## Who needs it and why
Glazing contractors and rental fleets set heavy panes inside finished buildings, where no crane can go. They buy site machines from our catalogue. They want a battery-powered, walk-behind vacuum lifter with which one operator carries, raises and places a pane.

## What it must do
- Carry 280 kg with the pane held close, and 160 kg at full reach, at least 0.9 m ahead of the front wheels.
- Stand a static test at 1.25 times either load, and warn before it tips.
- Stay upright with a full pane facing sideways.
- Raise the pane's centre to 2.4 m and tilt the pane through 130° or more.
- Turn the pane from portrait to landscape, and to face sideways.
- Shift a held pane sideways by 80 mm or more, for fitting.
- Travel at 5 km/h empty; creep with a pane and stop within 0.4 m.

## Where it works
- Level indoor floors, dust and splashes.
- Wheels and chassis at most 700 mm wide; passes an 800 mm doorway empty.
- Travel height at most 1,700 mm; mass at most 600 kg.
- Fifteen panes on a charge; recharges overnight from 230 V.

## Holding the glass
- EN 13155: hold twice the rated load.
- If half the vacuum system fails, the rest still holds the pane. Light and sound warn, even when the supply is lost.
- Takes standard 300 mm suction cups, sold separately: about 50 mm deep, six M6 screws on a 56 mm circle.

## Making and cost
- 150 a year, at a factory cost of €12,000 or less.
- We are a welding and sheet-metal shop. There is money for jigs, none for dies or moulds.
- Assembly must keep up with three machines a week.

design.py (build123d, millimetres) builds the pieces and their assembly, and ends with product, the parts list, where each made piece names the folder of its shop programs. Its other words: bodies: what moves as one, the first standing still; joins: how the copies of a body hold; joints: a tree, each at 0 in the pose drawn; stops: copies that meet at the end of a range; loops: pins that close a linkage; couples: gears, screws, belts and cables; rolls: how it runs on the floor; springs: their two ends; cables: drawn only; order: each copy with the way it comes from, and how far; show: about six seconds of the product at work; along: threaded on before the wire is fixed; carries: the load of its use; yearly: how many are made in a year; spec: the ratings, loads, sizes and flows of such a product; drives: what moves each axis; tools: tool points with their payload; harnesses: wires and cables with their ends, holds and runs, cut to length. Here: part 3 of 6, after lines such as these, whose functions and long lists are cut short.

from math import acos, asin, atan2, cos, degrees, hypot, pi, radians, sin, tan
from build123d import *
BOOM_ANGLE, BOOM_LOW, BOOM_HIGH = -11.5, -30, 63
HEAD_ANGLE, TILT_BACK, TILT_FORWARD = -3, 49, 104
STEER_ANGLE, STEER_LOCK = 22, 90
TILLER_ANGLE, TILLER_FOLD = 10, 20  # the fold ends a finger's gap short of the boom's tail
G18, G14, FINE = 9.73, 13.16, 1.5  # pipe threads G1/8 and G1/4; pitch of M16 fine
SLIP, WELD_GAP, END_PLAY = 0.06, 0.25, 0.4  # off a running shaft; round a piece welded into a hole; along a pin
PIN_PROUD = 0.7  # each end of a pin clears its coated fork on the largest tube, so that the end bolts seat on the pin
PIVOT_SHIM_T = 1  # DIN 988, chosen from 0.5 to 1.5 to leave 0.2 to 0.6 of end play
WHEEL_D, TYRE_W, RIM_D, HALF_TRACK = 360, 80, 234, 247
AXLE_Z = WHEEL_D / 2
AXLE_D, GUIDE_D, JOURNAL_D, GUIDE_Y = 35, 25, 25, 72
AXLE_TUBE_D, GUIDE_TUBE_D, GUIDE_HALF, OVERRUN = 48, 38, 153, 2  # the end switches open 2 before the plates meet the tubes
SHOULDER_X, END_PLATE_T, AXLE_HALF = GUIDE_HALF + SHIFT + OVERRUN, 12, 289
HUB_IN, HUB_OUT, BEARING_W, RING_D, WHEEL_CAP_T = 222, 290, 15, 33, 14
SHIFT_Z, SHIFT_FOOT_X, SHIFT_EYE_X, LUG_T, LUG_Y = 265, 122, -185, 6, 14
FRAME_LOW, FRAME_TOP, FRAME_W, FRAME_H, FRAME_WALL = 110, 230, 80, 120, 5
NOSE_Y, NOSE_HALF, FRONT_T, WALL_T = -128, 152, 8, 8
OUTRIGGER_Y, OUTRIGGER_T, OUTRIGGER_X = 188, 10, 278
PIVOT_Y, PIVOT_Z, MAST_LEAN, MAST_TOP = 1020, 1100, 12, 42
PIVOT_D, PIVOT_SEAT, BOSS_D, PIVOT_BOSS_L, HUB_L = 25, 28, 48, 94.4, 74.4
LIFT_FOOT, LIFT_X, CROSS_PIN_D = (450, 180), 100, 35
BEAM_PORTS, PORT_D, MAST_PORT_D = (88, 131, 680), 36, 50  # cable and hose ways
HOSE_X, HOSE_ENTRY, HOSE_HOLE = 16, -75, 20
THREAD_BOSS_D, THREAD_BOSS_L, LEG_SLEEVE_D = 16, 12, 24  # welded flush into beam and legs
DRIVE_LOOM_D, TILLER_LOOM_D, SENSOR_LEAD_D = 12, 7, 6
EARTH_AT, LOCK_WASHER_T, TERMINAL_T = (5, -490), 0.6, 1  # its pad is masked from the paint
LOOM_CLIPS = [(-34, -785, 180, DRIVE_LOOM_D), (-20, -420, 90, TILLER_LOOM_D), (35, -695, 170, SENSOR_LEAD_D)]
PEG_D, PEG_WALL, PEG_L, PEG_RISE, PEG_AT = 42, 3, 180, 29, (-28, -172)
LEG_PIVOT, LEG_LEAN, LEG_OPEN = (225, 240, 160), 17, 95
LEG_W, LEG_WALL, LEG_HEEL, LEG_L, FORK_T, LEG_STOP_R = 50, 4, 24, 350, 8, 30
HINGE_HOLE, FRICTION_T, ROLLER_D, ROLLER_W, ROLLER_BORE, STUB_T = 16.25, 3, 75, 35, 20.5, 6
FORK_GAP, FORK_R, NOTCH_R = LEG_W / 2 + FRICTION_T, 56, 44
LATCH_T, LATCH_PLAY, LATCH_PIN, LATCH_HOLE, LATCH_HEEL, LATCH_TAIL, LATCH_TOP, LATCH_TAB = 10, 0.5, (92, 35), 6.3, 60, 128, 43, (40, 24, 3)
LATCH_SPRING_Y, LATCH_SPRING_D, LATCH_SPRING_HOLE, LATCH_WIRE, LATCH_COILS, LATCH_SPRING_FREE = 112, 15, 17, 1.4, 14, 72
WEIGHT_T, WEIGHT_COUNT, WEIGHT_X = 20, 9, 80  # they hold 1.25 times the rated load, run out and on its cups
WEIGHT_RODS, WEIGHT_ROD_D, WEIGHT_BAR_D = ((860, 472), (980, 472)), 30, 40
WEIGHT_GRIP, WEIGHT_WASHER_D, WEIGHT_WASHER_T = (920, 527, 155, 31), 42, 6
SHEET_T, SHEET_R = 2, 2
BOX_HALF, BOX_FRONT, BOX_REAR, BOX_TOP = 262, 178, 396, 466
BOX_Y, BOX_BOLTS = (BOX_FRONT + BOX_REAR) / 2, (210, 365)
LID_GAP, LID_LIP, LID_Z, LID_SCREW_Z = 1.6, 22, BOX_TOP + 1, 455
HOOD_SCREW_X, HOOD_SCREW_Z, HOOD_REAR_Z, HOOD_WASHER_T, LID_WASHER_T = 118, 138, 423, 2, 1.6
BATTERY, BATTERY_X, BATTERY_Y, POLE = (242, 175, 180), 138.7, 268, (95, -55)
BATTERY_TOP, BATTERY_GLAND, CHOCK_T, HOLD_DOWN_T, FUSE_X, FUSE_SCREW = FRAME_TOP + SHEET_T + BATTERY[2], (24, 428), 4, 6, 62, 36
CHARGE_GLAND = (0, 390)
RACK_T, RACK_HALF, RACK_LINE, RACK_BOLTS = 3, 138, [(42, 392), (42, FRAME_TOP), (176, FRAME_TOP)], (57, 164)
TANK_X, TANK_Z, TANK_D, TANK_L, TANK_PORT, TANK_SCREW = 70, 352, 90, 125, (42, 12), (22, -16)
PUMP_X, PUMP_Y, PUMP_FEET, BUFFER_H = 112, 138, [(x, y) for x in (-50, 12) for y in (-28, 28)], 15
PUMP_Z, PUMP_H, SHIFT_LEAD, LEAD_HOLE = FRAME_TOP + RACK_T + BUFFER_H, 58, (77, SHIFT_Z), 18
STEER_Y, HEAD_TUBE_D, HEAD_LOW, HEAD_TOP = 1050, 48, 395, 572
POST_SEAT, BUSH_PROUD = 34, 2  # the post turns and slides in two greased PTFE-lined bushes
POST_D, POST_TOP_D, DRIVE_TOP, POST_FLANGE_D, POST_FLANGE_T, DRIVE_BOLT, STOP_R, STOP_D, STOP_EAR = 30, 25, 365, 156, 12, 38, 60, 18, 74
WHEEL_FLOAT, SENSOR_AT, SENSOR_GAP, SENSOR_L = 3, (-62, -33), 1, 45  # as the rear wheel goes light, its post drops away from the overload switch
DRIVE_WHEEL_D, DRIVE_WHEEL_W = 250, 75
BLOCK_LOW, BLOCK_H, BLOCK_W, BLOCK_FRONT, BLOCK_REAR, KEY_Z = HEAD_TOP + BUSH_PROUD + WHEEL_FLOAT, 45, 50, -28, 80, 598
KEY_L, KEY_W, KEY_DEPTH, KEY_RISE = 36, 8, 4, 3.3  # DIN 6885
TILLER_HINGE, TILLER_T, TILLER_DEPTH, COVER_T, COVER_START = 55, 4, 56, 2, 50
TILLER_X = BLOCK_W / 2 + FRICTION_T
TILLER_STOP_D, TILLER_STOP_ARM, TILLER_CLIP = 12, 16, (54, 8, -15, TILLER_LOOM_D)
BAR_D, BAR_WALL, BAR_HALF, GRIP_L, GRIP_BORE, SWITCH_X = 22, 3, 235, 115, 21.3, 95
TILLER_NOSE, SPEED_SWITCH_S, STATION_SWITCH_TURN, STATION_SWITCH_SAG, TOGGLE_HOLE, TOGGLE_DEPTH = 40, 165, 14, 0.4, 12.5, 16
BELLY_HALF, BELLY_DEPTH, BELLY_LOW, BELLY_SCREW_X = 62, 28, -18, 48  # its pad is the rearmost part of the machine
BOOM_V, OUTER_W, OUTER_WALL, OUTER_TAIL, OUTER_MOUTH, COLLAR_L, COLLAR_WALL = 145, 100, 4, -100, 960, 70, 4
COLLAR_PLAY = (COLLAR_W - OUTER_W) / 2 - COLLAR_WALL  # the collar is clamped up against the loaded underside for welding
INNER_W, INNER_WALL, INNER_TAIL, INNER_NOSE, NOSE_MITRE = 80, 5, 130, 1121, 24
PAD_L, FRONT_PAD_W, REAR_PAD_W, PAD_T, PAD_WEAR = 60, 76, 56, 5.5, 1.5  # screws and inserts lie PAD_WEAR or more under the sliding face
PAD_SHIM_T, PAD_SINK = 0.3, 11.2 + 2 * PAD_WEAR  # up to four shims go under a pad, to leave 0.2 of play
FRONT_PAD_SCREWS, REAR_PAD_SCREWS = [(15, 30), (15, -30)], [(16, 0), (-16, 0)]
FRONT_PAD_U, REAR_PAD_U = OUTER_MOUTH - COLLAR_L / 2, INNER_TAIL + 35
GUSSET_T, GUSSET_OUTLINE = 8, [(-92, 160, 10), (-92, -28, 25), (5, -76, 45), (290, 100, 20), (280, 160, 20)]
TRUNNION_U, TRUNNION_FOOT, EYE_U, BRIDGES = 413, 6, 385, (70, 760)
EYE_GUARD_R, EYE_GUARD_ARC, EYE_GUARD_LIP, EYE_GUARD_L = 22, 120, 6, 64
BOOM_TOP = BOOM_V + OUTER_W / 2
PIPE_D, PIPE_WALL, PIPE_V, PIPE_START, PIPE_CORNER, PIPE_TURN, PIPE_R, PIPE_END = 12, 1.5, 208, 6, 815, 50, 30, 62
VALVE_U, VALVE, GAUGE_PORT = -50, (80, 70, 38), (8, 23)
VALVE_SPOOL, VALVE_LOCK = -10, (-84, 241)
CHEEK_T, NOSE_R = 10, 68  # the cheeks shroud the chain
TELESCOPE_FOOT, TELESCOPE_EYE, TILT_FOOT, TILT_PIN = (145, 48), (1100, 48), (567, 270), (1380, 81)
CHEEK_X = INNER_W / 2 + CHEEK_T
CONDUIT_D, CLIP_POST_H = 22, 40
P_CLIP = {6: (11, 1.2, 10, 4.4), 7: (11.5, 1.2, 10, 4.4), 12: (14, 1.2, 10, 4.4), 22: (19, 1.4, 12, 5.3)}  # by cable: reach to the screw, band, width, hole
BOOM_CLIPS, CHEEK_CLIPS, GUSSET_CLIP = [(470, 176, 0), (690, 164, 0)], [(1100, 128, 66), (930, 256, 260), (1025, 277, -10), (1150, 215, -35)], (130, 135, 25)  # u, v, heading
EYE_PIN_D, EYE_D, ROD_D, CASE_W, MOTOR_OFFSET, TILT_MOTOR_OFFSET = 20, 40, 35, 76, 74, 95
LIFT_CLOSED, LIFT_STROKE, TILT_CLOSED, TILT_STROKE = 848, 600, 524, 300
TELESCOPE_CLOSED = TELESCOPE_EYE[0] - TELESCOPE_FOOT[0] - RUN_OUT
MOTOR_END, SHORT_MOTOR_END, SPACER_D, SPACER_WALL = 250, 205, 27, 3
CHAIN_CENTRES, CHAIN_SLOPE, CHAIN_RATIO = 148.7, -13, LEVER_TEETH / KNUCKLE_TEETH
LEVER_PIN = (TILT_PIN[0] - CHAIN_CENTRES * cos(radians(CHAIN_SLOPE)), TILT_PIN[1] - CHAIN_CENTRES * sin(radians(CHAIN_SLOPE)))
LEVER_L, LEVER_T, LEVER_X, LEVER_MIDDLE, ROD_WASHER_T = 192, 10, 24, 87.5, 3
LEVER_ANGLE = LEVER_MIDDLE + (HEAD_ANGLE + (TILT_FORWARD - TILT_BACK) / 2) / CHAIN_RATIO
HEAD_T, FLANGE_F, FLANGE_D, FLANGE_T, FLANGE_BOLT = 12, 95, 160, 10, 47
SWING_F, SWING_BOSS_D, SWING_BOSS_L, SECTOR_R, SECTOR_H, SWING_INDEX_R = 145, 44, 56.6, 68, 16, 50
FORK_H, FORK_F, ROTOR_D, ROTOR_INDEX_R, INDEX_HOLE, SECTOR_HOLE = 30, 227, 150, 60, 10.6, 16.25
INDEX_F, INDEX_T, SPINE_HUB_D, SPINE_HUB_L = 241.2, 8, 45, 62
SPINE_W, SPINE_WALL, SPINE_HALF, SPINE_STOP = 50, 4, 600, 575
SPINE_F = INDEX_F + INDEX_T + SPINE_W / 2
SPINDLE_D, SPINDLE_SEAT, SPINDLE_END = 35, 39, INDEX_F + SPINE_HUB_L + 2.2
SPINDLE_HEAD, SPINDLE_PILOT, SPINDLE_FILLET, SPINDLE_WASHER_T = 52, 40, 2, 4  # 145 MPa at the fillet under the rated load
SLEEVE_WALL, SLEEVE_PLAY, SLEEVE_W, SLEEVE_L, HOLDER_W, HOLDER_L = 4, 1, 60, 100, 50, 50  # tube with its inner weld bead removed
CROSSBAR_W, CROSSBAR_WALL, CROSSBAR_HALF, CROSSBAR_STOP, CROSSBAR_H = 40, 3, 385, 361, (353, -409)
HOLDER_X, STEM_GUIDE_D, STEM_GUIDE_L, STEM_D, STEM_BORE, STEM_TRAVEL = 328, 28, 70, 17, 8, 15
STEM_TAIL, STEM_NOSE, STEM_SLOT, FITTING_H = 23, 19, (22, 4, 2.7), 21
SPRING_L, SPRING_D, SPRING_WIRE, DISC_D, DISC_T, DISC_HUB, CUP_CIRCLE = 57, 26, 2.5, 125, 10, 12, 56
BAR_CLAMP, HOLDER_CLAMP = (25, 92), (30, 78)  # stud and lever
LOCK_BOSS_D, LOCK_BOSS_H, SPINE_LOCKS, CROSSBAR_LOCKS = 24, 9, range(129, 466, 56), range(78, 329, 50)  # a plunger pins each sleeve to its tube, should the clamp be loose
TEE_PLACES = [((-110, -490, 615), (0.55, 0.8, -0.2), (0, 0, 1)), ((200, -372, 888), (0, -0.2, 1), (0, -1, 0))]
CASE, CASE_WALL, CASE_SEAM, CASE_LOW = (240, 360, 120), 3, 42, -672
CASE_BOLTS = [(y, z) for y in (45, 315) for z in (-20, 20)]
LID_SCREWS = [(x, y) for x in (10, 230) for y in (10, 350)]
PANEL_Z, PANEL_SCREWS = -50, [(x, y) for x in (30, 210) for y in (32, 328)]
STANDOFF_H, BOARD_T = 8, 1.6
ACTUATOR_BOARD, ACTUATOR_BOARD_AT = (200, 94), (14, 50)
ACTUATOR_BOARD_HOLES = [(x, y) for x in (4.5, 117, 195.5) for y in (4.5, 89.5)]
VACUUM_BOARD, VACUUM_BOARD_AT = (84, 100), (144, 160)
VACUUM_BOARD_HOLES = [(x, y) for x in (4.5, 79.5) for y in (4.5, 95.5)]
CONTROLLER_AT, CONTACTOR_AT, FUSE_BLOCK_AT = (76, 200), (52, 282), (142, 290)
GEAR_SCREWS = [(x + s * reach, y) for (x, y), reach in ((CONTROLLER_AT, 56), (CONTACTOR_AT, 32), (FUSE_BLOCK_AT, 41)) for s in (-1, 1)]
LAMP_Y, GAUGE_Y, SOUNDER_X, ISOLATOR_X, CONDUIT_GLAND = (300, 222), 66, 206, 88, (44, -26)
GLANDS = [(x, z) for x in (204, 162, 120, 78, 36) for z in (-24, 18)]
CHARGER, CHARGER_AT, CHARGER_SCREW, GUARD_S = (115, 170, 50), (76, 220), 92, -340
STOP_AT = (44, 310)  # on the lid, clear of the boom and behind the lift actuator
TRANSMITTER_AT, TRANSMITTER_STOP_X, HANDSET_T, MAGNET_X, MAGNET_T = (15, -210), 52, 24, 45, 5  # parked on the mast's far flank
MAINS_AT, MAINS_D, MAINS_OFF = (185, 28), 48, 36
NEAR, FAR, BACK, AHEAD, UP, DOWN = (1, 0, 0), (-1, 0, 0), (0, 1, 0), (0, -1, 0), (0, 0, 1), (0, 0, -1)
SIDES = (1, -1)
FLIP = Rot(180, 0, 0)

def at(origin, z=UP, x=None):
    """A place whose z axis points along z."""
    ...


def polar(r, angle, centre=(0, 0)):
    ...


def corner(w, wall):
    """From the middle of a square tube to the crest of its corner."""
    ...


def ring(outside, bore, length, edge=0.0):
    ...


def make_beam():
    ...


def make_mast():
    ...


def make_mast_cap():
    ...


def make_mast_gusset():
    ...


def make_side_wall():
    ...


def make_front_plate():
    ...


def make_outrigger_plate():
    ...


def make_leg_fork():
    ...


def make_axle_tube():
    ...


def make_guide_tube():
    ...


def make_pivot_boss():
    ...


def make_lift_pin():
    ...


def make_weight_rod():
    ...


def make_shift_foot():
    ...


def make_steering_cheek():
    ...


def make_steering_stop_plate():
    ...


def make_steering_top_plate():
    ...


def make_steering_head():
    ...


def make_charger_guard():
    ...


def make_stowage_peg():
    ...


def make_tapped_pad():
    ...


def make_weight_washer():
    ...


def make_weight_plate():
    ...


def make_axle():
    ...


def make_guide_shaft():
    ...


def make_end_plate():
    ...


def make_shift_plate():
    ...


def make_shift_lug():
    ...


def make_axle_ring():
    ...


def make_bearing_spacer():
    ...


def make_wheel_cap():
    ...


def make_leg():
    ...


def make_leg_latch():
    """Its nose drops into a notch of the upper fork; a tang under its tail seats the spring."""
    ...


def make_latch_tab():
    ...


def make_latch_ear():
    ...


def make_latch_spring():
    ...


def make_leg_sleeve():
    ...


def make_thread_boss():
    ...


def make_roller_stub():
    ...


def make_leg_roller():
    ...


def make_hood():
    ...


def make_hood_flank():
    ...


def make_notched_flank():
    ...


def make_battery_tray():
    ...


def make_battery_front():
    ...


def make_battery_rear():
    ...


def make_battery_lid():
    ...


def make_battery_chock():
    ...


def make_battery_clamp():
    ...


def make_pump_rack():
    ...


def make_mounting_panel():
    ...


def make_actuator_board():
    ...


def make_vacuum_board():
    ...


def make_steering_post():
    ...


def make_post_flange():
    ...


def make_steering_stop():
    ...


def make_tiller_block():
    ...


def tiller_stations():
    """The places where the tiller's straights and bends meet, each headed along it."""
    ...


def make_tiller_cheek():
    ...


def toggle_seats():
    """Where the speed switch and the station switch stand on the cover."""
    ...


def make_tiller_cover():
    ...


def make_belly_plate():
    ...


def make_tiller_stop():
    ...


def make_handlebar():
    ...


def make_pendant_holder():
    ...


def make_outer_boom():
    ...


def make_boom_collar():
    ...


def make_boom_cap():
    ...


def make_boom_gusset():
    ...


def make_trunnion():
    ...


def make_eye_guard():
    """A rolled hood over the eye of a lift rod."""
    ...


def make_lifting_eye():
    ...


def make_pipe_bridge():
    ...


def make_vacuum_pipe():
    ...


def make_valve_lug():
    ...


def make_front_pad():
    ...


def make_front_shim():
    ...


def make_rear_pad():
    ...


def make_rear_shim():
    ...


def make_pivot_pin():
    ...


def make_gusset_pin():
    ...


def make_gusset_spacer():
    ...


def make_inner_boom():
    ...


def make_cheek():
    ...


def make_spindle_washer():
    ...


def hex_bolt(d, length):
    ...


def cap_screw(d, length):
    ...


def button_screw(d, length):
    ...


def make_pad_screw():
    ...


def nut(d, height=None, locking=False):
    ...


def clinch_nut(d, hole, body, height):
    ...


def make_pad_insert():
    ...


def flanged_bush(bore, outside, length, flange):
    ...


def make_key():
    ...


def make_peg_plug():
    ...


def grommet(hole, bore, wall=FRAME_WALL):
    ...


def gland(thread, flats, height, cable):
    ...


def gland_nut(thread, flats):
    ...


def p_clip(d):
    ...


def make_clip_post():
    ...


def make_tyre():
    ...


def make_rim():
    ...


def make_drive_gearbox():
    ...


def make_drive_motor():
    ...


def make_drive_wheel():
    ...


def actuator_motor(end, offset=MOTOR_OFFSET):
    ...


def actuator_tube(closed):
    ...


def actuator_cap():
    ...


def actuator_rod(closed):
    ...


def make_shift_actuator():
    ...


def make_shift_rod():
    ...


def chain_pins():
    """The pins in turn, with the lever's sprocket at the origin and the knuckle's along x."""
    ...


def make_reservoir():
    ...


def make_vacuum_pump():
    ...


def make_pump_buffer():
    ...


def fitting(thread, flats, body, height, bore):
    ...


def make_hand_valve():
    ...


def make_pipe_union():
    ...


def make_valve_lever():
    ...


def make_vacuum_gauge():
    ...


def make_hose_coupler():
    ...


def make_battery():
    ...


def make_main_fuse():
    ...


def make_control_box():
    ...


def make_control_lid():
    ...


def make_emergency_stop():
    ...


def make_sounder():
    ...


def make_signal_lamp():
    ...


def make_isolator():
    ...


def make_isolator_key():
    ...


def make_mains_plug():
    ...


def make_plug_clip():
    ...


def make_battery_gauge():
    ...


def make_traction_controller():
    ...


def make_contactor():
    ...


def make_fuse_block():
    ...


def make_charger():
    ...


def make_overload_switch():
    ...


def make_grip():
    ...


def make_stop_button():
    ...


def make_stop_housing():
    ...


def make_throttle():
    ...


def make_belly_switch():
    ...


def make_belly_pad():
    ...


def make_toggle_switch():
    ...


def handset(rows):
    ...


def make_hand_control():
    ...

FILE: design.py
def make_radio_transmitter():
    with BuildPart() as transmitter:
        add(handset((-56, -32, -8, 16)))
        add(Pos(TRANSMITTER_STOP_X, 0, HANDSET_T) * make_stop_button(), mode=Mode.SUBTRACT)
    return transmitter.part


# ---- Patterns
DRIVE_BOLTS = [(a * DRIVE_BOLT, b * DRIVE_BOLT) for a in SIDES for b in SIDES]
DECK_BOSSES = (*RACK_BOLTS, *BOX_BOLTS, BATTERY_Y)
CUP_SCREWS = [polar(CUP_CIRCLE / 2, a) for a in range(30, 360, 60)]
FLANGE_BOLTS = [(a * FLANGE_BOLT, b * FLANGE_BOLT) for a in SIDES for b in SIDES]
CHARGER_SCREWS = [(CHARGER_AT[0], CHARGER_AT[1] + s * CHARGER_SCREW) for s in SIDES] + [MAINS_AT]
STANDOFFS = [(x0 + x, y0 + y) for (x0, y0), fixings in ((ACTUATOR_BOARD_AT, ACTUATOR_BOARD_HOLES), (VACUUM_BOARD_AT, VACUUM_BOARD_HOLES)) for x, y in fixings]
TILLER_STOPS = [Vector(BLOCK_REAR - TILLER_HINGE + TILLER_STOP_D / 2, -s * TILLER_STOP_ARM).rotate(Axis.Z, -a) for s, a in zip(SIDES, (0, TILLER_FOLD))]  # each meets the block's end at one end of the fold


# ---- Frames. In those of mast, boom and head, x points forward, y up and z to the far side.
def spot(frame, *point):
    return (frame * Pos(*point)).position


def way(frame, *direction):
    return spot(frame, *direction) - frame.position


def outward(frame, s, place, x):
    """On side s of a frame, so far from its middle, pointing out."""
    return frame * Pos(*place, -s * x) * (FLIP if s > 0 else Location())


def flanks(frame, inside, thick):
    """The places of two like plates, on the near and the far side."""
    return [frame * Pos(0, 0, -inside - thick), frame * Pos(0, 0, inside)]


def beside(s, x, y, z):
    return at((s * x, y, z), (s, 0, 0))


def walls(inside, thick, y=0, z=0):
    return [at((x, y, z), NEAR) for x in (inside, -inside - thick)]


def clip_seat(clip, d=CONDUIT_D):
    """Where the screw or nut bears on a P-clip."""
    return clip * Pos(0, P_CLIP[d][0], 2 * P_CLIP[d][1])


def strut(foot, eye, motor_side):
    """The frames of an actuator's case and rod between two pins."""
    along = (Vector(eye) - Vector(foot)).normalized()
    x = along.cross(Vector(NEAR))
    x = x if x.dot(Vector(motor_side)) < 0 else -x
    return at(foot, along, x), at(eye, along, x)


PIVOT = at((0, PIVOT_Y, PIVOT_Z), FAR, AHEAD)
MAST, BOOM = PIVOT * Rot(0, 0, MAST_LEAN), PIVOT * Rot(0, 0, BOOM_ANGLE)
TUBE = BOOM * Pos(0, BOOM_V)
LEVER = BOOM * Pos(*LEVER_PIN) * Rot(0, 0, LEVER_ANGLE)
CHAIN = BOOM * Pos(*LEVER_PIN) * Rot(0, 0, CHAIN_SLOPE)
HEAD = BOOM * Pos(*TILT_PIN) * Rot(0, 0, HEAD_ANGLE - BOOM_ANGLE)
SWING = HEAD * at((SWING_F, 0, 0), BACK)
SPINE, SPINE_HUB = HEAD * Pos(SPINE_F, 0), HEAD * at((INDEX_F + SPINE_HUB_L / 2, 0, 0), NEAR)
SLEEVES = [SPINE * Pos(-SLEEVE_PLAY, h, SLEEVE_PLAY) for h in CROSSBAR_H]
CROSSBARS = [sleeve * Pos((SLEEVE_W + CROSSBAR_W) / 2, 0) * Rot(turn, 0, 0) for sleeve, turn in zip(SLEEVES, (0, 180))]
YOKE_STOPS = [SPINE * at((SPINE_W / 2, s * SPINE_STOP, 0), NEAR) for s in SIDES]
YOKE_STOPS += [bar * at((-CROSSBAR_W / 2, 0, -s * k * CROSSBAR_STOP), FAR) for bar, k in zip(CROSSBARS, SIDES) for s in SIDES]
HOLDERS = [bar * Pos(-SLEEVE_PLAY, -SLEEVE_PLAY, s * HOLDER_X) for bar, order in zip(CROSSBARS, ((-1, 1), (1, -1))) for s in order]
STEMS = [holder * at((-22, (HOLDER_W + STEM_GUIDE_D) / 2, 0), NEAR) for holder in HOLDERS]
CLAMP_AXES = [(sleeve * at((0, 0, 0), (-1, 0, 1), BACK), corner(SLEEVE_W, SLEEVE_WALL), corner(SPINE_W - 2 * SLEEVE_PLAY, SPINE_WALL)) for sleeve in SLEEVES]  # axis, seat of the boss, tip of the screw
CLAMP_AXES += [(holder * Rot(0, 0, 45) * at((0, 0, 0), FAR, AHEAD), corner(HOLDER_W, SLEEVE_WALL), corner(CROSSBAR_W - 2 * SLEEVE_PLAY, CROSSBAR_WALL)) for holder in HOLDERS]
CLAMP_BOSSES = [axis * Pos(0, 0, seat) for axis, seat, _ in CLAMP_AXES]
CLAMPS = [axis * Pos(0, 0, tip + size[0]) * Rot(0, 0, a) for (axis, _, tip), size, a in zip(CLAMP_AXES, 2 * [BAR_CLAMP] + 4 * [HOLDER_CLAMP], (0, 90, 280, 100, 265, 265))]
SWING_PLUNGER = SWING * Pos(SWING_INDEX_R, 0, FORK_H + HEAD_T)
PLUNGERS = [outward(BOOM, 1, VALVE_LOCK, OUTER_W / 2 + HEAD_T), HEAD * at((FORK_F, -ROTOR_INDEX_R, 0), FAR)]
YOKE_PLUNGERS = [sleeve * at((0, 0, -SLEEVE_W / 2 - LOCK_BOSS_H), DOWN) for sleeve in SLEEVES]
YOKE_PLUNGERS += [holder * at((0, -HOLDER_W / 2 - LOCK_BOSS_H, 0), AHEAD) for holder in HOLDERS]
PLUNGERS += YOKE_PLUNGERS
STEER = Pos(0, STEER_Y) * Rot(0, 0, STEER_ANGLE)
DRIVE = STEER * Pos(0, 0, DRIVE_WHEEL_D / 2)
TILLER = STEER * at((0, TILLER_HINGE, BLOCK_LOW + BLOCK_H / 2), NEAR) * Rot(0, 0, TILLER_ANGLE)
TILLER_STRAIGHT, HANDLE = (TILLER * tiller_stations()[k] for k in (2, -1))
PENDANT = HANDLE * at((-10, TILLER_DEPTH / 2, 0), BACK)
BELLY = HANDLE * at((TILLER_NOSE, 0, 0), NEAR)
SPEED_SWITCH, STATION_SEAT = (TILLER * seat for seat in toggle_seats())
STATION_SWITCH = STATION_SEAT * Pos(0, 0, -STATION_SWITCH_SAG)  # its ends bear on the cover's curve
TRANSMITTER = outward(MAST, -1, TRANSMITTER_AT, FRAME_W / 2 + MAGNET_T) * Rot(0, 0, 90)
LEGS = [Pos(s * LEG_PIVOT[0], *LEG_PIVOT[1:]) * Rot(0, s * LEG_LEAN, 0) for s in SIDES]
LEG_ENDS = [leg * at((0, LEG_L, 0), BACK) for leg in LEGS]
LATCHES = [leg * at((0, 0, 0), NEAR) for leg in LEGS]
LIFTS = [strut((s * LIFT_X, *LIFT_FOOT), spot(BOOM, TRUNNION_U, BOOM_V, -s * LIFT_X), BACK) for s in SIDES]
TELESCOPE = strut(spot(BOOM, *TELESCOPE_FOOT), spot(BOOM, *TELESCOPE_EYE), DOWN)
TILT = strut(spot(BOOM, *TILT_FOOT), spot(LEVER, LEVER_L, 0), UP)
SHIFTER = at((SHIFT_FOOT_X, 0, SHIFT_Z), FAR, UP)
PEG = MAST * Pos(*PEG_AT, -FRAME_W / 2) * Rot(0, 180, 0) * Rot(-PEG_RISE, 0, 0)
PIPES = [BOOM * Pos(PIPE_START, PIPE_V, -s * HOSE_X) * Rot(-s * 95, 0, 0) for s in SIDES]
COUPLERS = [pipe * Pos(PIPE_CORNER - PIPE_START, 0) * Rot(0, 0, PIPE_TURN) * at((PIPE_END, 0, 0), NEAR) for pipe in PIPES]
TEES = [at(place, stem, Vector(stem).cross(Vector(run)).cross(Vector(stem))) for place, stem, run in TEE_PLACES]
HAND_VALVE = BOOM * Pos(VALVE_U, BOOM_TOP)
VACUUM_GAUGES = [outward(HAND_VALVE, s, GAUGE_PORT, VALVE[1] / 2) for s in SIDES]
SHIMMED_HUBS = ((MAST, PIVOT_BOSS_L), (LEVER, HUB_L), (HEAD, HUB_L))
CLIPS = [BOOM * Pos(u, v, -x) * Rot(0, 0, heading) * FLIP for clips, x in (([GUSSET_CLIP], OUTER_W / 2 + GUSSET_T), (BOOM_CLIPS, OUTER_W / 2 + LUG_T), (CHEEK_CLIPS, CHEEK_X)) for u, v, heading in clips]
CLIP_POST = CLIPS[4] * Pos(0, P_CLIP[CONDUIT_D][0])  # keeps the loop clear of the hose coupler
CLIPS[4] *= Pos(0, 0, CLIP_POST_H)
CABLE_CLIPS = [MAST * Pos(u, v, FRAME_W / 2) * Rot(0, 0, heading + 180) for u, v, heading, _ in LOOM_CLIPS]
CABLE_CLIPS += [TILLER * Pos(*TILLER_CLIP[:2], -TILLER_X - TILLER_T) * Rot(0, 0, TILLER_CLIP[2]) * FLIP]
PAD_FACES = [TUBE * Rot(a, 0, 0) for a in (0, 90, 180, 270)]
TANKS = [Pos(s * TANK_X, RACK_LINE[0][0], TANK_Z) for s in SIDES]
TANK_PORTS = [[tank * at((k * s * TANK_PORT[0], 5, TANK_PORT[1]), BACK) for k in (-1, 0, 1)] for s, tank in zip(SIDES, TANKS)]  # outlet, switch, inlet
PUMPS = [Pos(s * PUMP_X, PUMP_Y, PUMP_Z) * Rot(0, 0, 90 - 90 * s) for s in SIDES]
HOOD_SCREWS = [at((s * HOOD_SCREW_X, NOSE_Y - SHEET_T, HOOD_SCREW_Z), AHEAD) for s in SIDES]
BATTERY_LID_SCREWS = [at((0, BOX_FRONT - LID_GAP - SHEET_T, LID_SCREW_Z), AHEAD), at((0, BOX_REAR + LID_GAP + SHEET_T, LID_SCREW_Z), BACK)]
BATTERIES = [Pos(s * BATTERY_X, BATTERY_Y, FRAME_TOP + SHEET_T) for s in SIDES]
FUSE = Pos(FUSE_X, BATTERY_Y, BATTERY_TOP + HOLD_DOWN_T)
CONTROL = MAST * Pos(FRAME_H / 2, CASE_LOW)
PANEL = CONTROL * Pos(0, 0, PANEL_Z)
SOUNDER, ISOLATOR = (CONTROL * at((x, CASE[1], 0), BACK) for x in (SOUNDER_X, ISOLATOR_X))
STOP_BUTTON = CONTROL * Pos(*STOP_AT, CASE[2] / 2)
LAMPS = [CONTROL * at((CASE[0], y, 0), NEAR) for y in LAMP_Y]
GAUGE = CONTROL * at((CASE[0], GAUGE_Y, 10), NEAR)
MAINS_CLIP = CONTROL * Pos(*MAINS_AT, -CASE[2] / 2) * Rot(0, 180, 0)
MAINS_PLUG = MAINS_CLIP * at((0, 0, MAINS_OFF), BACK)
*BOX_GLANDS, DRIVE_GLAND = [CONTROL * at((x, 0, z), AHEAD) for x, z in GLANDS]
BATTERY_GLANDS = [at((s * BATTERY_GLAND[0], BOX_REAR, BATTERY_GLAND[1]), BACK) for s in SIDES] + [at((CHARGE_GLAND[0], BOX_REAR, CHARGE_GLAND[1]), BACK)]
TOP_GLAND = CONTROL * at((CONDUIT_GLAND[0], CASE[1], CONDUIT_GLAND[1]), BACK)
SENSOR_SEAT = Pos(SENSOR_AT[0], STEER_Y + SENSOR_AT[1], HEAD_LOW)
SENSOR = SENSOR_SEAT * Pos(0, 0, DRIVE_TOP + POST_FLANGE_T + SENSOR_GAP - HEAD_LOW)
EARTH = outward(MAST, 1, EARTH_AT, FRAME_W / 2)

# Pin ends, each under a large washer and a bolt that is set with threadlocker
M10_ENDS = {
    "lift foot": [beside(s, LIFT_X + EYE_D / 2 + END_PLAY, *LIFT_FOOT) for s in SIDES],
    "trunnion": [outward(BOOM, s, (TRUNNION_U, BOOM_V), LIFT_X + EYE_D / 2 + END_PLAY) for s in SIDES],
    "telescope foot": [outward(BOOM, s, TELESCOPE_FOOT, OUTER_W / 2 + GUSSET_T + PIN_PROUD) for s in SIDES],
    "telescope eye": [outward(BOOM, s, TELESCOPE_EYE, CHEEK_X + PIN_PROUD) for s in SIDES],
    "tilt foot": [outward(BOOM, s, TILT_FOOT, CHEEK_X + PIN_PROUD) for s in SIDES],
    "roller": [end * Pos(0, 0, STUB_T + ROLLER_W + END_PLAY) for end in LEG_ENDS],
}
M12_ENDS = {
    "pivot": [outward(BOOM, s, (0, 0), OUTER_W / 2 + GUSSET_T + PIN_PROUD) for s in SIDES],
    "lever": [outward(BOOM, s, LEVER_PIN, CHEEK_X + PIN_PROUD) for s in SIDES],
    "swing": [outward(SWING, -s, (0, 0), FORK_H + HEAD_T + PIN_PROUD) for s in SIDES],
}
ROD_ENDS = [beside(s, WEIGHT_X + WEIGHT_COUNT * WEIGHT_T, *p) for s in SIDES for p in WEIGHT_RODS]


def toward_pin(k, centre):
    """Turns a sprocket so that a tooth gap takes pin k of the chain."""
    pin = chain_pins()[k]
    return CHAIN * Pos(centre, 0) * Rot(0, 0, degrees(atan2(pin.Y, pin.X - centre)))


def placed(piece, places):
    return [place * piece for place in places]


if __name__ == "__main__":
    assembly = Compound(children=[
        make_beam(),  # Beam
        *placed(make_thread_boss(), [*[Pos(0, y, FRAME_TOP - THREAD_BOSS_L) for y in DECK_BOSSES], *[leg * Pos(0, LEG_STOP_R, -LEG_W / 2) for leg in LEGS]]),  # Thread boss
        MAST * make_mast(),  # Mast
        *placed(make_tapped_pad(), [EARTH, *[clip * Pos(0, P_CLIP[CONDUIT_D][0], -LUG_T) for clip in CLIPS[1:3]]]),  # Tapped pad
        EARTH * Pos(0, 0, LUG_T) * ring(10, 5.3, LOCK_WASHER_T),  # Earth lock washer
        EARTH * Pos(0, 0, LUG_T + LOCK_WASHER_T + TERMINAL_T) * ring(10, 5.3, 1),  # Earth washer
        EARTH * Pos(0, 0, LUG_T + LOCK_WASHER_T + TERMINAL_T + 1) * cap_screw(5, 8),  # Earth screw
        MAST * at((0, MAST_TOP, 0), BACK) * make_mast_cap(),  # Mast cap
        *placed(make_mast_gusset(), walls(FRAME_W / 2, LUG_T)),  # Mast gusset
        *placed(make_side_wall(), walls(NOSE_HALF - WALL_T, WALL_T, 0, AXLE_Z)),  # Side wall
        at((0, NOSE_Y + FRONT_T, FRAME_LOW), AHEAD) * make_front_plate(),  # Front plate
        *placed(make_outrigger_plate(), [at((0, OUTRIGGER_Y + OUTRIGGER_T, 0), AHEAD), at((0, OUTRIGGER_Y, 0), BACK, FAR)]),  # Outrigger plate
        *placed(make_leg_fork(), [place for leg, turn in zip(LEGS, (0, 180)) for place in flanks(leg * Rot(0, turn, 0), FORK_GAP, FORK_T)]),  # Leg fork
        at((0, 0, AXLE_Z), NEAR) * make_axle_tube(),  # Axle tube
        at((0, GUIDE_Y, AXLE_Z), NEAR) * make_guide_tube(),  # Guide tube
        MAST * make_pivot_boss(),  # Pivot boss
        at((0, *LIFT_FOOT), NEAR) * make_lift_pin(),  # Lift pin
        *placed(make_weight_rod(), [at((0, *p), NEAR) for p in WEIGHT_RODS]),  # Weight rod
        *placed(make_shift_foot(), [at((SHIFT_FOOT_X, y, SHIFT_Z), AHEAD) for y in (-LUG_Y, LUG_Y + LUG_T)]),  # Shift foot
        *placed(make_steering_cheek(), walls(FRAME_W / 2, WALL_T)),  # Steering cheek
        Pos(0, STEER_Y, HEAD_LOW) * make_steering_stop_plate(),  # Steering stop plate
        Pos(0, STEER_Y, HEAD_TOP - LUG_T) * make_steering_top_plate(),  # Steering top plate
        Pos(0, STEER_Y, (HEAD_LOW + HEAD_TOP) / 2) * make_steering_head(),  # Steering head
        MAST * at((0, GUARD_S, 0), BACK) * make_charger_guard(),  # Charger guard
        PEG * make_stowage_peg(),  # Stowage peg
        PEG * Pos(0, 0, PEG_L) * make_peg_plug(),  # Peg plug
        *placed(make_weight_plate(), [place for k in range(WEIGHT_COUNT) for place in walls(WEIGHT_X + k * WEIGHT_T, WEIGHT_T)]),  # Weight plate
        *placed(make_weight_washer(), ROD_ENDS),  # Weight washer
        *placed(hex_bolt(12, 30), [end * Pos(0, 0, WEIGHT_WASHER_T) for end in ROD_ENDS]),  # Weight bolt
        *placed(grommet(PORT_D, PORT_D - 5), [Pos(0, y, FRAME_TOP) for y in BEAM_PORTS]),  # Beam grommet
        *placed(grommet(HOSE_HOLE, 12), [MAST * at((-FRAME_H / 2, HOSE_ENTRY, -s * HOSE_X), FAR) for s in SIDES]),  # Hose grommet

        *placed(ring(39, AXLE_D, 30, 0.4), [beside(s, GUIDE_HALF - 31, 0, AXLE_Z) for s in SIDES]),  # Axle bush
        *placed(ring(28, GUIDE_D, 25, 0.4), [beside(s, GUIDE_HALF - 26, GUIDE_Y, AXLE_Z) for s in SIDES]),  # Guide bush
        at((0, 0, AXLE_Z), NEAR) * make_axle(),  # Axle
        at((0, GUIDE_Y, AXLE_Z), NEAR) * make_guide_shaft(),  # Guide shaft
        at((SHOULDER_X, 0, AXLE_Z), NEAR) * make_end_plate(),  # End plate
        at((-SHOULDER_X - END_PLATE_T, 0, AXLE_Z), NEAR) * make_shift_plate(),  # Shift plate
        *placed(make_shift_lug(), [at((SHIFT_EYE_X, y, SHIFT_Z), AHEAD) for y in (-LUG_Y, LUG_Y + LUG_T)]),  # Shift lug
        *placed(hex_bolt(10, 30), [beside(s, SHOULDER_X + END_PLATE_T, GUIDE_Y, AXLE_Z) for s in SIDES]),  # Guide bolt
        SHIFTER * make_shift_actuator(),  # Shift actuator
        SHIFTER * Pos(0, 0, SHIFT_FOOT_X - SHIFT_EYE_X) * make_shift_rod(),  # Shift rod
        *placed(hex_bolt(10, 55), [at((x, -LUG_Y - LUG_T, SHIFT_Z), AHEAD) for x in (SHIFT_FOOT_X, SHIFT_EYE_X)]),  # Shift bolt
        *placed(nut(10, locking=True), [at((x, LUG_Y + LUG_T, SHIFT_Z), BACK) for x in (SHIFT_FOOT_X, SHIFT_EYE_X)]),  # Shift nut
        *placed(make_axle_ring(), [beside(s, SHOULDER_X + END_PLATE_T, 0, AXLE_Z) for s in SIDES]),  # Axle ring
        *placed(make_rim(), [beside(s, HALF_TRACK, 0, AXLE_Z) for s in SIDES]),  # Rim
        *placed(make_tyre(), [beside(s, HALF_TRACK, 0, AXLE_Z) for s in SIDES]),  # Tyre

        *placed(ring(33.6, JOURNAL_D, BEARING_W), [beside(s, x, 0, AXLE_Z) for x in (HUB_IN, HUB_OUT - BEARING_W) for s in SIDES]),  # Wheel bearing inner
        *placed(ring(52, 33.7, BEARING_W, 0.5), [beside(s, x, 0, AXLE_Z) for x in (HUB_IN, HUB_OUT - BEARING_W) for s in SIDES]),  # Wheel bearing outer
        *placed(make_bearing_spacer(), [beside(s, HUB_IN + BEARING_W, 0, AXLE_Z) for s in SIDES]),  # Bearing spacer
        *placed(make_wheel_cap(), [beside(s, HUB_OUT, 0, AXLE_Z) for s in SIDES]),  # Wheel cap
        *placed(hex_bolt(12, 35), [beside(s, HUB_OUT + WHEEL_CAP_T, 0, AXLE_Z) for s in SIDES]),  # Wheel bolt

        *placed(make_leg(), LEGS),  # Leg
        *placed(make_leg_sleeve(), [leg * Pos(0, 0, -LEG_W / 2) for leg in LEGS]),  # Leg sleeve
        *placed(make_roller_stub(), LEG_ENDS),  # Roller stub
        *placed(make_leg_roller(), [end * Pos(0, 0, STUB_T + END_PLAY / 2) for end in LEG_ENDS]),  # Leg roller
        *placed(cap_screw(8, 10), [leg * at((0, LEG_STOP_R, -LEG_W / 2), DOWN) for leg in LEGS]),  # Leg stop
        *placed(make_latch_ear(), [place for latch in LATCHES for place in flanks(latch, LATCH_T / 2 + LATCH_PLAY, FORK_T)]),  # Latch ear
        *placed(make_leg_latch(), LATCHES),  # Leg latch
        *placed(make_latch_tab(), [leg * Pos(0, LATCH_TAIL, LATCH_TOP) for leg in LEGS]),  # Latch tab
        *placed(make_latch_spring(), [leg * Pos(0, LATCH_SPRING_Y, LEG_WALL - LEG_W / 2) for leg in LEGS]),  # Latch spring
        *placed(cap_screw(6, 35), [outward(latch, -1, LATCH_PIN, LATCH_T / 2 + LATCH_PLAY + FORK_T) for latch in LATCHES]),  # Latch screw
        *placed(nut(6, locking=True), [outward(latch, 1, LATCH_PIN, LATCH_T / 2 + LATCH_PLAY + FORK_T) for latch in LATCHES]),  # Latch nut
        *placed(ring(30, 17, FRICTION_T), [place for frame in (*LEGS, TILLER) for place in flanks(frame, LEG_W / 2, FRICTION_T)]),  # Friction washer
        *placed(hex_bolt(16, 100), [leg * Pos(0, 0, FORK_GAP + FORK_T) for leg in LEGS]),  # Leg bolt
        *placed(nut(16, locking=True), [*[outward(leg, 1, (0, 0), FORK_GAP + FORK_T) for leg in LEGS], outward(TILLER, 1, (0, 0), TILLER_X + TILLER_T)]),  # Hinge nut

        *placed(flanged_bush(POST_D, POST_SEAT, 26, 42), [at((0, STEER_Y, HEAD_LOW), DOWN), at((0, STEER_Y, HEAD_TOP))]),  # Steering bush
        STEER * Pos(0, 0, DRIVE_TOP) * make_steering_post(),  # Steering post
        STEER * Pos(0, 0, DRIVE_TOP) * make_post_flange(),  # Post flange
        STEER * Pos(0, STOP_R, DRIVE_TOP) * make_steering_stop(),  # Steering stop
        DRIVE * make_drive_gearbox(),  # Drive gearbox
        DRIVE * at((-42, 0, 0), FAR, AHEAD) * make_drive_motor(),  # Drive motor
        DRIVE * at((0, 0, 0), NEAR) * make_drive_wheel(),  # Drive wheel
        *placed(hex_bolt(10, 25), [STEER * Pos(x, y, DRIVE_TOP + POST_FLANGE_T) for x, y in DRIVE_BOLTS]),  # Drive bolt
        STEER * at((0, POST_TOP_D / 2 - KEY_DEPTH, KEY_Z), BACK, UP) * make_key(),  # Key
        STEER * Pos(0, 0, BLOCK_LOW) * make_tiller_block(),  # Tiller block
        *placed(make_spindle_washer(), [STEER * Pos(0, 0, BLOCK_LOW + BLOCK_H), HEAD * at((SPINDLE_END, 0, 0), NEAR)]),  # Spindle washer
        *placed(nut(20, locking=True), [STEER * Pos(0, 0, BLOCK_LOW + BLOCK_H + SPINDLE_WASHER_T), HEAD * at((SPINDLE_END + SPINDLE_WASHER_T, 0, 0), NEAR)]),  # Spindle nut
        *placed(make_tiller_cheek(), flanks(TILLER, TILLER_X, TILLER_T)),  # Tiller cheek
        TILLER * make_tiller_cover(),  # Tiller cover
        *placed(make_tiller_stop(), [TILLER * Pos(p.X, p.Y, -TILLER_X - TILLER_T) for p in TILLER_STOPS]),  # Tiller stop
        TILLER * Pos(0, 0, TILLER_X + TILLER_T) * hex_bolt(16, 90),  # Tiller bolt
        HANDLE * Pos(0, 0, -BAR_HALF) * make_handlebar(),  # Handlebar
        *placed(make_grip(), [outward(HANDLE, -s, (0, 0), BAR_HALF) for s in SIDES]),  # Grip
        BELLY * make_belly_plate(),  # Belly plate
        BELLY * Pos(0, 0, TILLER_T) * make_belly_switch(),  # Belly switch
        BELLY * Pos(0, 0, TILLER_T) * make_belly_pad(),  # Belly pad
        *placed(button_screw(4, 12), [BELLY * at((BELLY_LOW, s * BELLY_SCREW_X, 0), DOWN) for s in SIDES]),  # Belly screw
        HANDLE * Pos(0, 0, -SWITCH_X) * make_stop_housing(),  # Stop housing
        HANDLE * at((0, 28, -SWITCH_X), BACK) * make_stop_button(),  # Stop button
        SPEED_SWITCH * make_toggle_switch(),  # Speed switch
        STATION_SWITCH * make_toggle_switch(),  # Station switch
        HANDLE * Pos(0, 0, SWITCH_X) * make_throttle(),  # Throttle
        PENDANT * make_pendant_holder(),  # Pendant holder
        PENDANT * Pos(0, 0, SHEET_T) * make_hand_control(),  # Hand control
        *placed(cap_screw(4, 8), [PENDANT * at((38, s * 12, 0), DOWN) for s in SIDES]),  # Pendant screw

        make_pump_rack(),  # Pump rack
        at((SHIFT_LEAD[0], RACK_LINE[0][0] + RACK_T, SHIFT_LEAD[1]), BACK) * grommet(LEAD_HOLE, 12, RACK_T),  # Rack grommet
        *placed(hex_bolt(8, 16), [*[Pos(0, y, FRAME_TOP + RACK_T) for y in RACK_BOLTS], *[Pos(0, y, FRAME_TOP + SHEET_T + CHOCK_T) for y in BOX_BOLTS]]),  # Deck bolt
        *placed(make_reservoir(), TANKS),  # Reservoir
        *placed(cap_screw(6, 10), [tank * at((s * TANK_SCREW[0], RACK_T, TANK_SCREW[1]), BACK) for tank in TANKS for s in SIDES]),  # Reservoir screw
        *placed(fitting(G14, 19, 18, 22, 8), [ports[0] for ports in TANK_PORTS]),  # Reservoir fitting
        *placed(fitting(G14, 24, 24, 42, 0), [ports[1] for ports in TANK_PORTS]),  # Vacuum switch
        *placed(fitting(G14, 17, 16, 26, 5), [ports[2] for ports in TANK_PORTS]),  # Check valve
        *placed(make_vacuum_pump(), PUMPS),  # Vacuum pump
        *placed(fitting(G18, 14, 13.8, FITTING_H, 6), [pump * Pos(0, 0, PUMP_H) for pump in PUMPS]),  # Pump fitting
        *placed(make_pump_buffer(), [pump * Pos(x, y, -BUFFER_H) for pump in PUMPS for x, y in PUMP_FEET]),  # Pump buffer
        *placed(nut(4, locking=True), [pump * at((x, y, -BUFFER_H - RACK_T), DOWN) for pump in PUMPS for x, y in PUMP_FEET]),  # Buffer nut
        *placed(cap_screw(4, 8), [pump * Pos(x, y, 3) for pump in PUMPS for x, y in PUMP_FEET]),  # Pump screw
        make_hood(),  # Hood
        at((NOSE_HALF - SHEET_T, 0, 0), NEAR) * make_hood_flank(),  # Hood flank
        at((-NOSE_HALF, 0, 0), NEAR) * make_notched_flank(),  # Notched flank
        *placed(ring(24, 8.4, HOOD_WASHER_T), HOOD_SCREWS),  # Hood washer
        *placed(button_screw(8, 12), [place * Pos(0, 0, HOOD_WASHER_T) for place in HOOD_SCREWS]),  # Hood screw
        Pos(0, BOX_Y) * make_battery_tray(),  # Battery tray
        at((0, BOX_FRONT + SHEET_T, 0), AHEAD) * make_battery_front(),  # Battery front
        at((0, BOX_REAR, 0), AHEAD) * make_battery_rear(),  # Battery rear
        Pos(0, BOX_Y, LID_Z) * make_battery_lid(),  # Battery lid
        *placed(ring(12, 6.4, LID_GAP), [at((0, BOX_FRONT, LID_SCREW_Z), AHEAD), at((0, BOX_REAR, LID_SCREW_Z), BACK)]),  # Lid spacer
        *placed(clinch_nut(6, 8.7, 11, 4), [*[at((s * HOOD_SCREW_X, BOX_FRONT - SHEET_T, HOOD_REAR_Z), AHEAD) for s in SIDES], at((0, BOX_FRONT + SHEET_T, LID_SCREW_Z), BACK), at((0, BOX_REAR - SHEET_T, LID_SCREW_Z), AHEAD)]),  # Clinch nut
        *placed(button_screw(6, 12), [*[at((s * HOOD_SCREW_X, BOX_FRONT + SHEET_T, HOOD_REAR_Z), BACK) for s in SIDES], *[place * Pos(0, 0, LID_WASHER_T) for place in BATTERY_LID_SCREWS]]),  # Cover screw
        *placed(ring(18, 6.4, LID_WASHER_T), BATTERY_LID_SCREWS),  # Lid washer
        *placed(make_battery(), BATTERIES),  # Battery
        Pos(0, 0, FRAME_TOP + SHEET_T) * make_battery_chock(),  # Battery chock
        FUSE * make_main_fuse(),  # Main fuse
        *placed(cap_screw(4, 8), [FUSE * Pos(s * FUSE_SCREW, 0, 3) for s in SIDES]),  # Fuse screw
        Pos(0, BATTERY_Y, BATTERY_TOP) * make_battery_clamp(),  # Battery clamp
        Pos(0, BATTERY_Y, BATTERY_TOP + HOLD_DOWN_T) * hex_bolt(8, 200),  # Battery bolt

        CONTROL * make_control_box(),  # Control box
        CONTROL * make_control_lid(),  # Control lid
        *placed(hex_bolt(4, 12), [CONTROL * Pos(x, y, CASE[2] / 2) for x, y in LID_SCREWS]),  # Lid screw
        *placed(ring(15, 5.3, 1), [CONTROL * at((CASE_WALL, y, z), NEAR) for y, z in CASE_BOLTS]),  # Box washer
        *placed(button_screw(5, 10), [CONTROL * at((CASE_WALL + 1, y, z), NEAR) for y, z in CASE_BOLTS]),  # Box screw
        PANEL * make_mounting_panel(),  # Mounting panel
        *placed(cap_screw(4, 8), [PANEL * Pos(x, y) for x, y in PANEL_SCREWS]),  # Panel screw
        *placed(ring(4.2, 3, STANDOFF_H + SHEET_T), [PANEL * Pos(x, y, -SHEET_T) for x, y in STANDOFFS]),  # Standoff
        PANEL * Pos(*ACTUATOR_BOARD_AT, STANDOFF_H) * make_actuator_board(),  # Actuator board
        PANEL * Pos(*VACUUM_BOARD_AT, STANDOFF_H) * make_vacuum_board(),  # Vacuum board
        *placed(cap_screw(3, 8), [PANEL * Pos(x, y, STANDOFF_H + BOARD_T) for x, y in STANDOFFS]),  # Board screw
        PANEL * Pos(*CONTROLLER_AT) * make_traction_controller(),  # Traction controller
        PANEL * Pos(*CONTACTOR_AT) * make_contactor(),  # Contactor
        PANEL * Pos(*FUSE_BLOCK_AT) * make_fuse_block(),  # Fuse block
        *placed(cap_screw(4, 8), [PANEL * Pos(x, y, 3) for x, y in GEAR_SCREWS]),  # Gear screw
        *placed(clinch_nut(4, 5.4, 7.9, 2), [PANEL * at((x, y, -SHEET_T), DOWN) for x, y in GEAR_SCREWS]),  # Gear nut
        STOP_BUTTON * make_emergency_stop(),  # Emergency stop
        SOUNDER * make_sounder(),  # Sounder
        ISOLATOR * make_isolator(),  # Isolator
        ISOLATOR * make_isolator_key(),  # Isolator key
        LAMPS[0] * make_signal_lamp(),  # Red lamp
        LAMPS[1] * make_signal_lamp(),  # Green lamp
        *placed(gland_nut(22, 27), [*[place * at((0, 0, -CASE_WALL), DOWN) for place in (SOUNDER, *LAMPS, STOP_BUTTON)], ISOLATOR]),  # Panel nut
        GAUGE * make_battery_gauge(),  # Battery gauge
        *placed(gland(20, 25, 27, 7.3), BOX_GLANDS + BATTERY_GLANDS),  # Gland
        DRIVE_GLAND * gland(20, 25, 27, 13),  # Drive gland
        *placed(gland_nut(20, 26), [place * at((0, 0, -t), DOWN) for places, t in (([*BOX_GLANDS, DRIVE_GLAND], CASE_WALL), (BATTERY_GLANDS, SHEET_T)) for place in places]),  # Gland nut
        TOP_GLAND * gland(32, 36, 30, CONDUIT_D),  # Conduit gland
        TOP_GLAND * at((0, 0, -CASE_WALL), DOWN) * gland_nut(32, 38),  # Conduit nut
        outward(CONTROL, 1, CHARGER_AT, CASE[2] / 2) * make_charger(),  # Charger
        *placed(cap_screw(4, 8), [outward(CONTROL, 1, p, CASE[2] / 2 + 3) for p in CHARGER_SCREWS]),  # Charger screw
        MAINS_CLIP * make_plug_clip(),  # Plug clip
        MAINS_PLUG * make_mains_plug(),  # Mains plug
        SENSOR * make_overload_switch(),  # Overload switch
        *placed(nut(12, 6), [SENSOR_SEAT * Pos(0, 0, WALL_T), SENSOR_SEAT * FLIP, SPEED_SWITCH, STATION_SEAT]),  # Switch nut
        TRANSMITTER * make_radio_transmitter(),  # Radio transmitter
        TRANSMITTER * Pos(TRANSMITTER_STOP_X, 0, HANDSET_T) * make_stop_button(),  # Radio stop
        *placed(ring(20, 0, MAGNET_T, 0.2), [TRANSMITTER * Pos(s * MAGNET_X, 0, -MAGNET_T) for s in SIDES]),  # Radio magnet

        TUBE * make_outer_boom(),  # Outer boom
        TUBE * Pos(FRONT_PAD_U, COLLAR_PLAY) * make_boom_collar(),  # Boom collar
        TUBE * at((OUTER_TAIL, 0, 0), FAR, UP) * make_boom_cap(),  # Boom cap
        *placed(make_boom_gusset(), flanks(BOOM, OUTER_W / 2, GUSSET_T)),  # Boom gusset
        *placed(make_trunnion(), [outward(BOOM, s, (TRUNNION_U, BOOM_V), OUTER_W / 2) for s in SIDES]),  # Trunnion
        *placed(make_eye_guard(), flanks(TUBE * Pos(TRUNNION_U, 0), OUTER_W / 2 + TRUNNION_FOOT, EYE_GUARD_L)),  # Eye guard
        BOOM * at((EYE_U, BOOM_TOP, 0), NEAR, DOWN) * make_lifting_eye(),  # Lifting eye
        *placed(make_pipe_bridge(), [BOOM * at((u, BOOM_TOP, 0), NEAR, DOWN) for u in BRIDGES]),  # Pipe bridge
        *placed(make_vacuum_pipe(), PIPES),  # Vacuum pipe
        *placed(make_hose_coupler(), COUPLERS),  # Hose coupler
        HAND_VALVE * make_hand_valve(),  # Hand valve
        HAND_VALVE * at((VALVE_SPOOL, VALVE[2], 0), BACK) * make_valve_lever(),  # Valve lever
        outward(BOOM, 1, VALVE_LOCK, OUTER_W / 2) * make_valve_lug(),  # Valve lug
        *placed(make_pipe_union(), [HAND_VALVE * at((VALVE[0] / 2, PIPE_V - BOOM_TOP, -s * HOSE_X), NEAR, UP) for s in SIDES]),  # Pipe union
        *placed(make_vacuum_gauge(), VACUUM_GAUGES),  # Vacuum gauge
        *placed(cap_screw(4, 35), [HAND_VALVE * at((20, 31, s * 29), BACK) for s in SIDES]),  # Valve screw
        BOOM * make_pivot_pin(),  # Pivot pin
        *placed(flanged_bush(PIVOT_D, PIVOT_SEAT, 21.5, 35), [outward(frame, s, (0, 0), length / 2) for frame, length in (*SHIMMED_HUBS, (SWING, SWING_BOSS_L)) for s in SIDES]),  # Pivot bush
        *placed(ring(35, PIVOT_D + 0.1, PIVOT_SHIM_T), [outward(frame, s, (0, 0), (length + PIVOT_SEAT - PIVOT_D) / 2) for frame, length in SHIMMED_HUBS for s in SIDES]),  # Pivot shim
        *placed(ring(30, 10.5, 2.5), [end for ends in M10_ENDS.values() for end in ends]),  # Washer M10
        *placed(hex_bolt(10, 20), [end * Pos(0, 0, 2.5) for ends in M10_ENDS.values() for end in ends]),  # End bolt M10
        *placed(ring(37, 13, 3), [end for ends in M12_ENDS.values() for end in ends]),  # Washer M12
        *placed(hex_bolt(12, 25), [end * Pos(0, 0, 3) for ends in M12_ENDS.values() for end in ends]),  # End bolt M12
        *placed(actuator_motor(MOTOR_END), [case for case, _ in LIFTS]),  # Lift motor
        *placed(actuator_tube(LIFT_CLOSED), [case for case, _ in LIFTS]),  # Lift tube
        *placed(actuator_cap(), [case * Pos(0, 0, LIFT_CLOSED - 52) for case, _ in LIFTS]),  # Lift cap
        *placed(actuator_rod(LIFT_CLOSED), [eye for _, eye in LIFTS]),  # Lift rod
        TELESCOPE[0] * actuator_motor(SHORT_MOTOR_END),  # Telescope motor
        TELESCOPE[0] * actuator_tube(TELESCOPE_CLOSED),  # Telescope tube
        TELESCOPE[0] * Pos(0, 0, TELESCOPE_CLOSED - 52) * actuator_cap(),  # Telescope cap
        TELESCOPE[1] * actuator_rod(TELESCOPE_CLOSED),  # Telescope rod
        BOOM * Pos(*TELESCOPE_FOOT) * make_gusset_pin(),  # Gusset pin
        *placed(make_gusset_spacer(), [outward(BOOM, s, TELESCOPE_FOOT, EYE_D / 2 + END_PLAY) for s in SIDES]),  # Gusset spacer
        *placed(make_front_pad(), [face * Pos(FRONT_PAD_U, 0, OUTER_W / 2 - OUTER_WALL - PAD_SHIM_T - PAD_T) for face in PAD_FACES]),  # Front pad
        *placed(make_front_shim(), [face * Pos(FRONT_PAD_U, 0, OUTER_W / 2 - OUTER_WALL - PAD_SHIM_T) for face in PAD_FACES]),  # Front shim
        *placed(make_pad_insert(), [face * Pos(FRONT_PAD_U + x, y, OUTER_W / 2 - OUTER_WALL - PAD_SHIM_T) for face in PAD_FACES for x, y in FRONT_PAD_SCREWS]),  # Pad insert
        *placed(button_screw(5, 8), [face * Pos(FRONT_PAD_U + x, y, OUTER_W / 2) for face in PAD_FACES for x, y in FRONT_PAD_SCREWS]),  # Collar screw
        *placed(p_clip(CONDUIT_D), CLIPS),  # Conduit clip
        CLIP_POST * make_clip_post(),  # Clip post
        CABLE_CLIPS[0] * p_clip(DRIVE_LOOM_D),  # Drive clip
        *placed(p_clip(TILLER_LOOM_D), CABLE_CLIPS[1::2]),  # Tiller clip
        CABLE_CLIPS[2] * p_clip(SENSOR_LEAD_D),  # Lead clip
        *placed(button_screw(5, 8), [clip_seat(clip) for clip in CLIPS]),  # Clip screw
        *placed(button_screw(4, 8), [clip_seat(clip, d) for clip, (*_, d) in zip(CABLE_CLIPS, [*LOOM_CLIPS, TILLER_CLIP])]),  # Loom screw

        TUBE * make_inner_boom(),  # Inner boom
        *placed(make_rear_pad(), [face * Pos(REAR_PAD_U, 0, INNER_W / 2 + PAD_SHIM_T) for face in PAD_FACES]),  # Rear pad
        *placed(make_rear_shim(), [face * Pos(REAR_PAD_U, 0, INNER_W / 2) for face in PAD_FACES]),  # Rear shim
        *placed(make_pad_screw(), [face * Pos(REAR_PAD_U + x, y, INNER_W / 2 + PAD_SHIM_T + PAD_T - PAD_WEAR) for face in PAD_FACES for x, y in REAR_PAD_SCREWS]),  # Pad screw
        *placed(make_cheek(), flanks(BOOM, INNER_W / 2, CHEEK_T)),  # Cheek
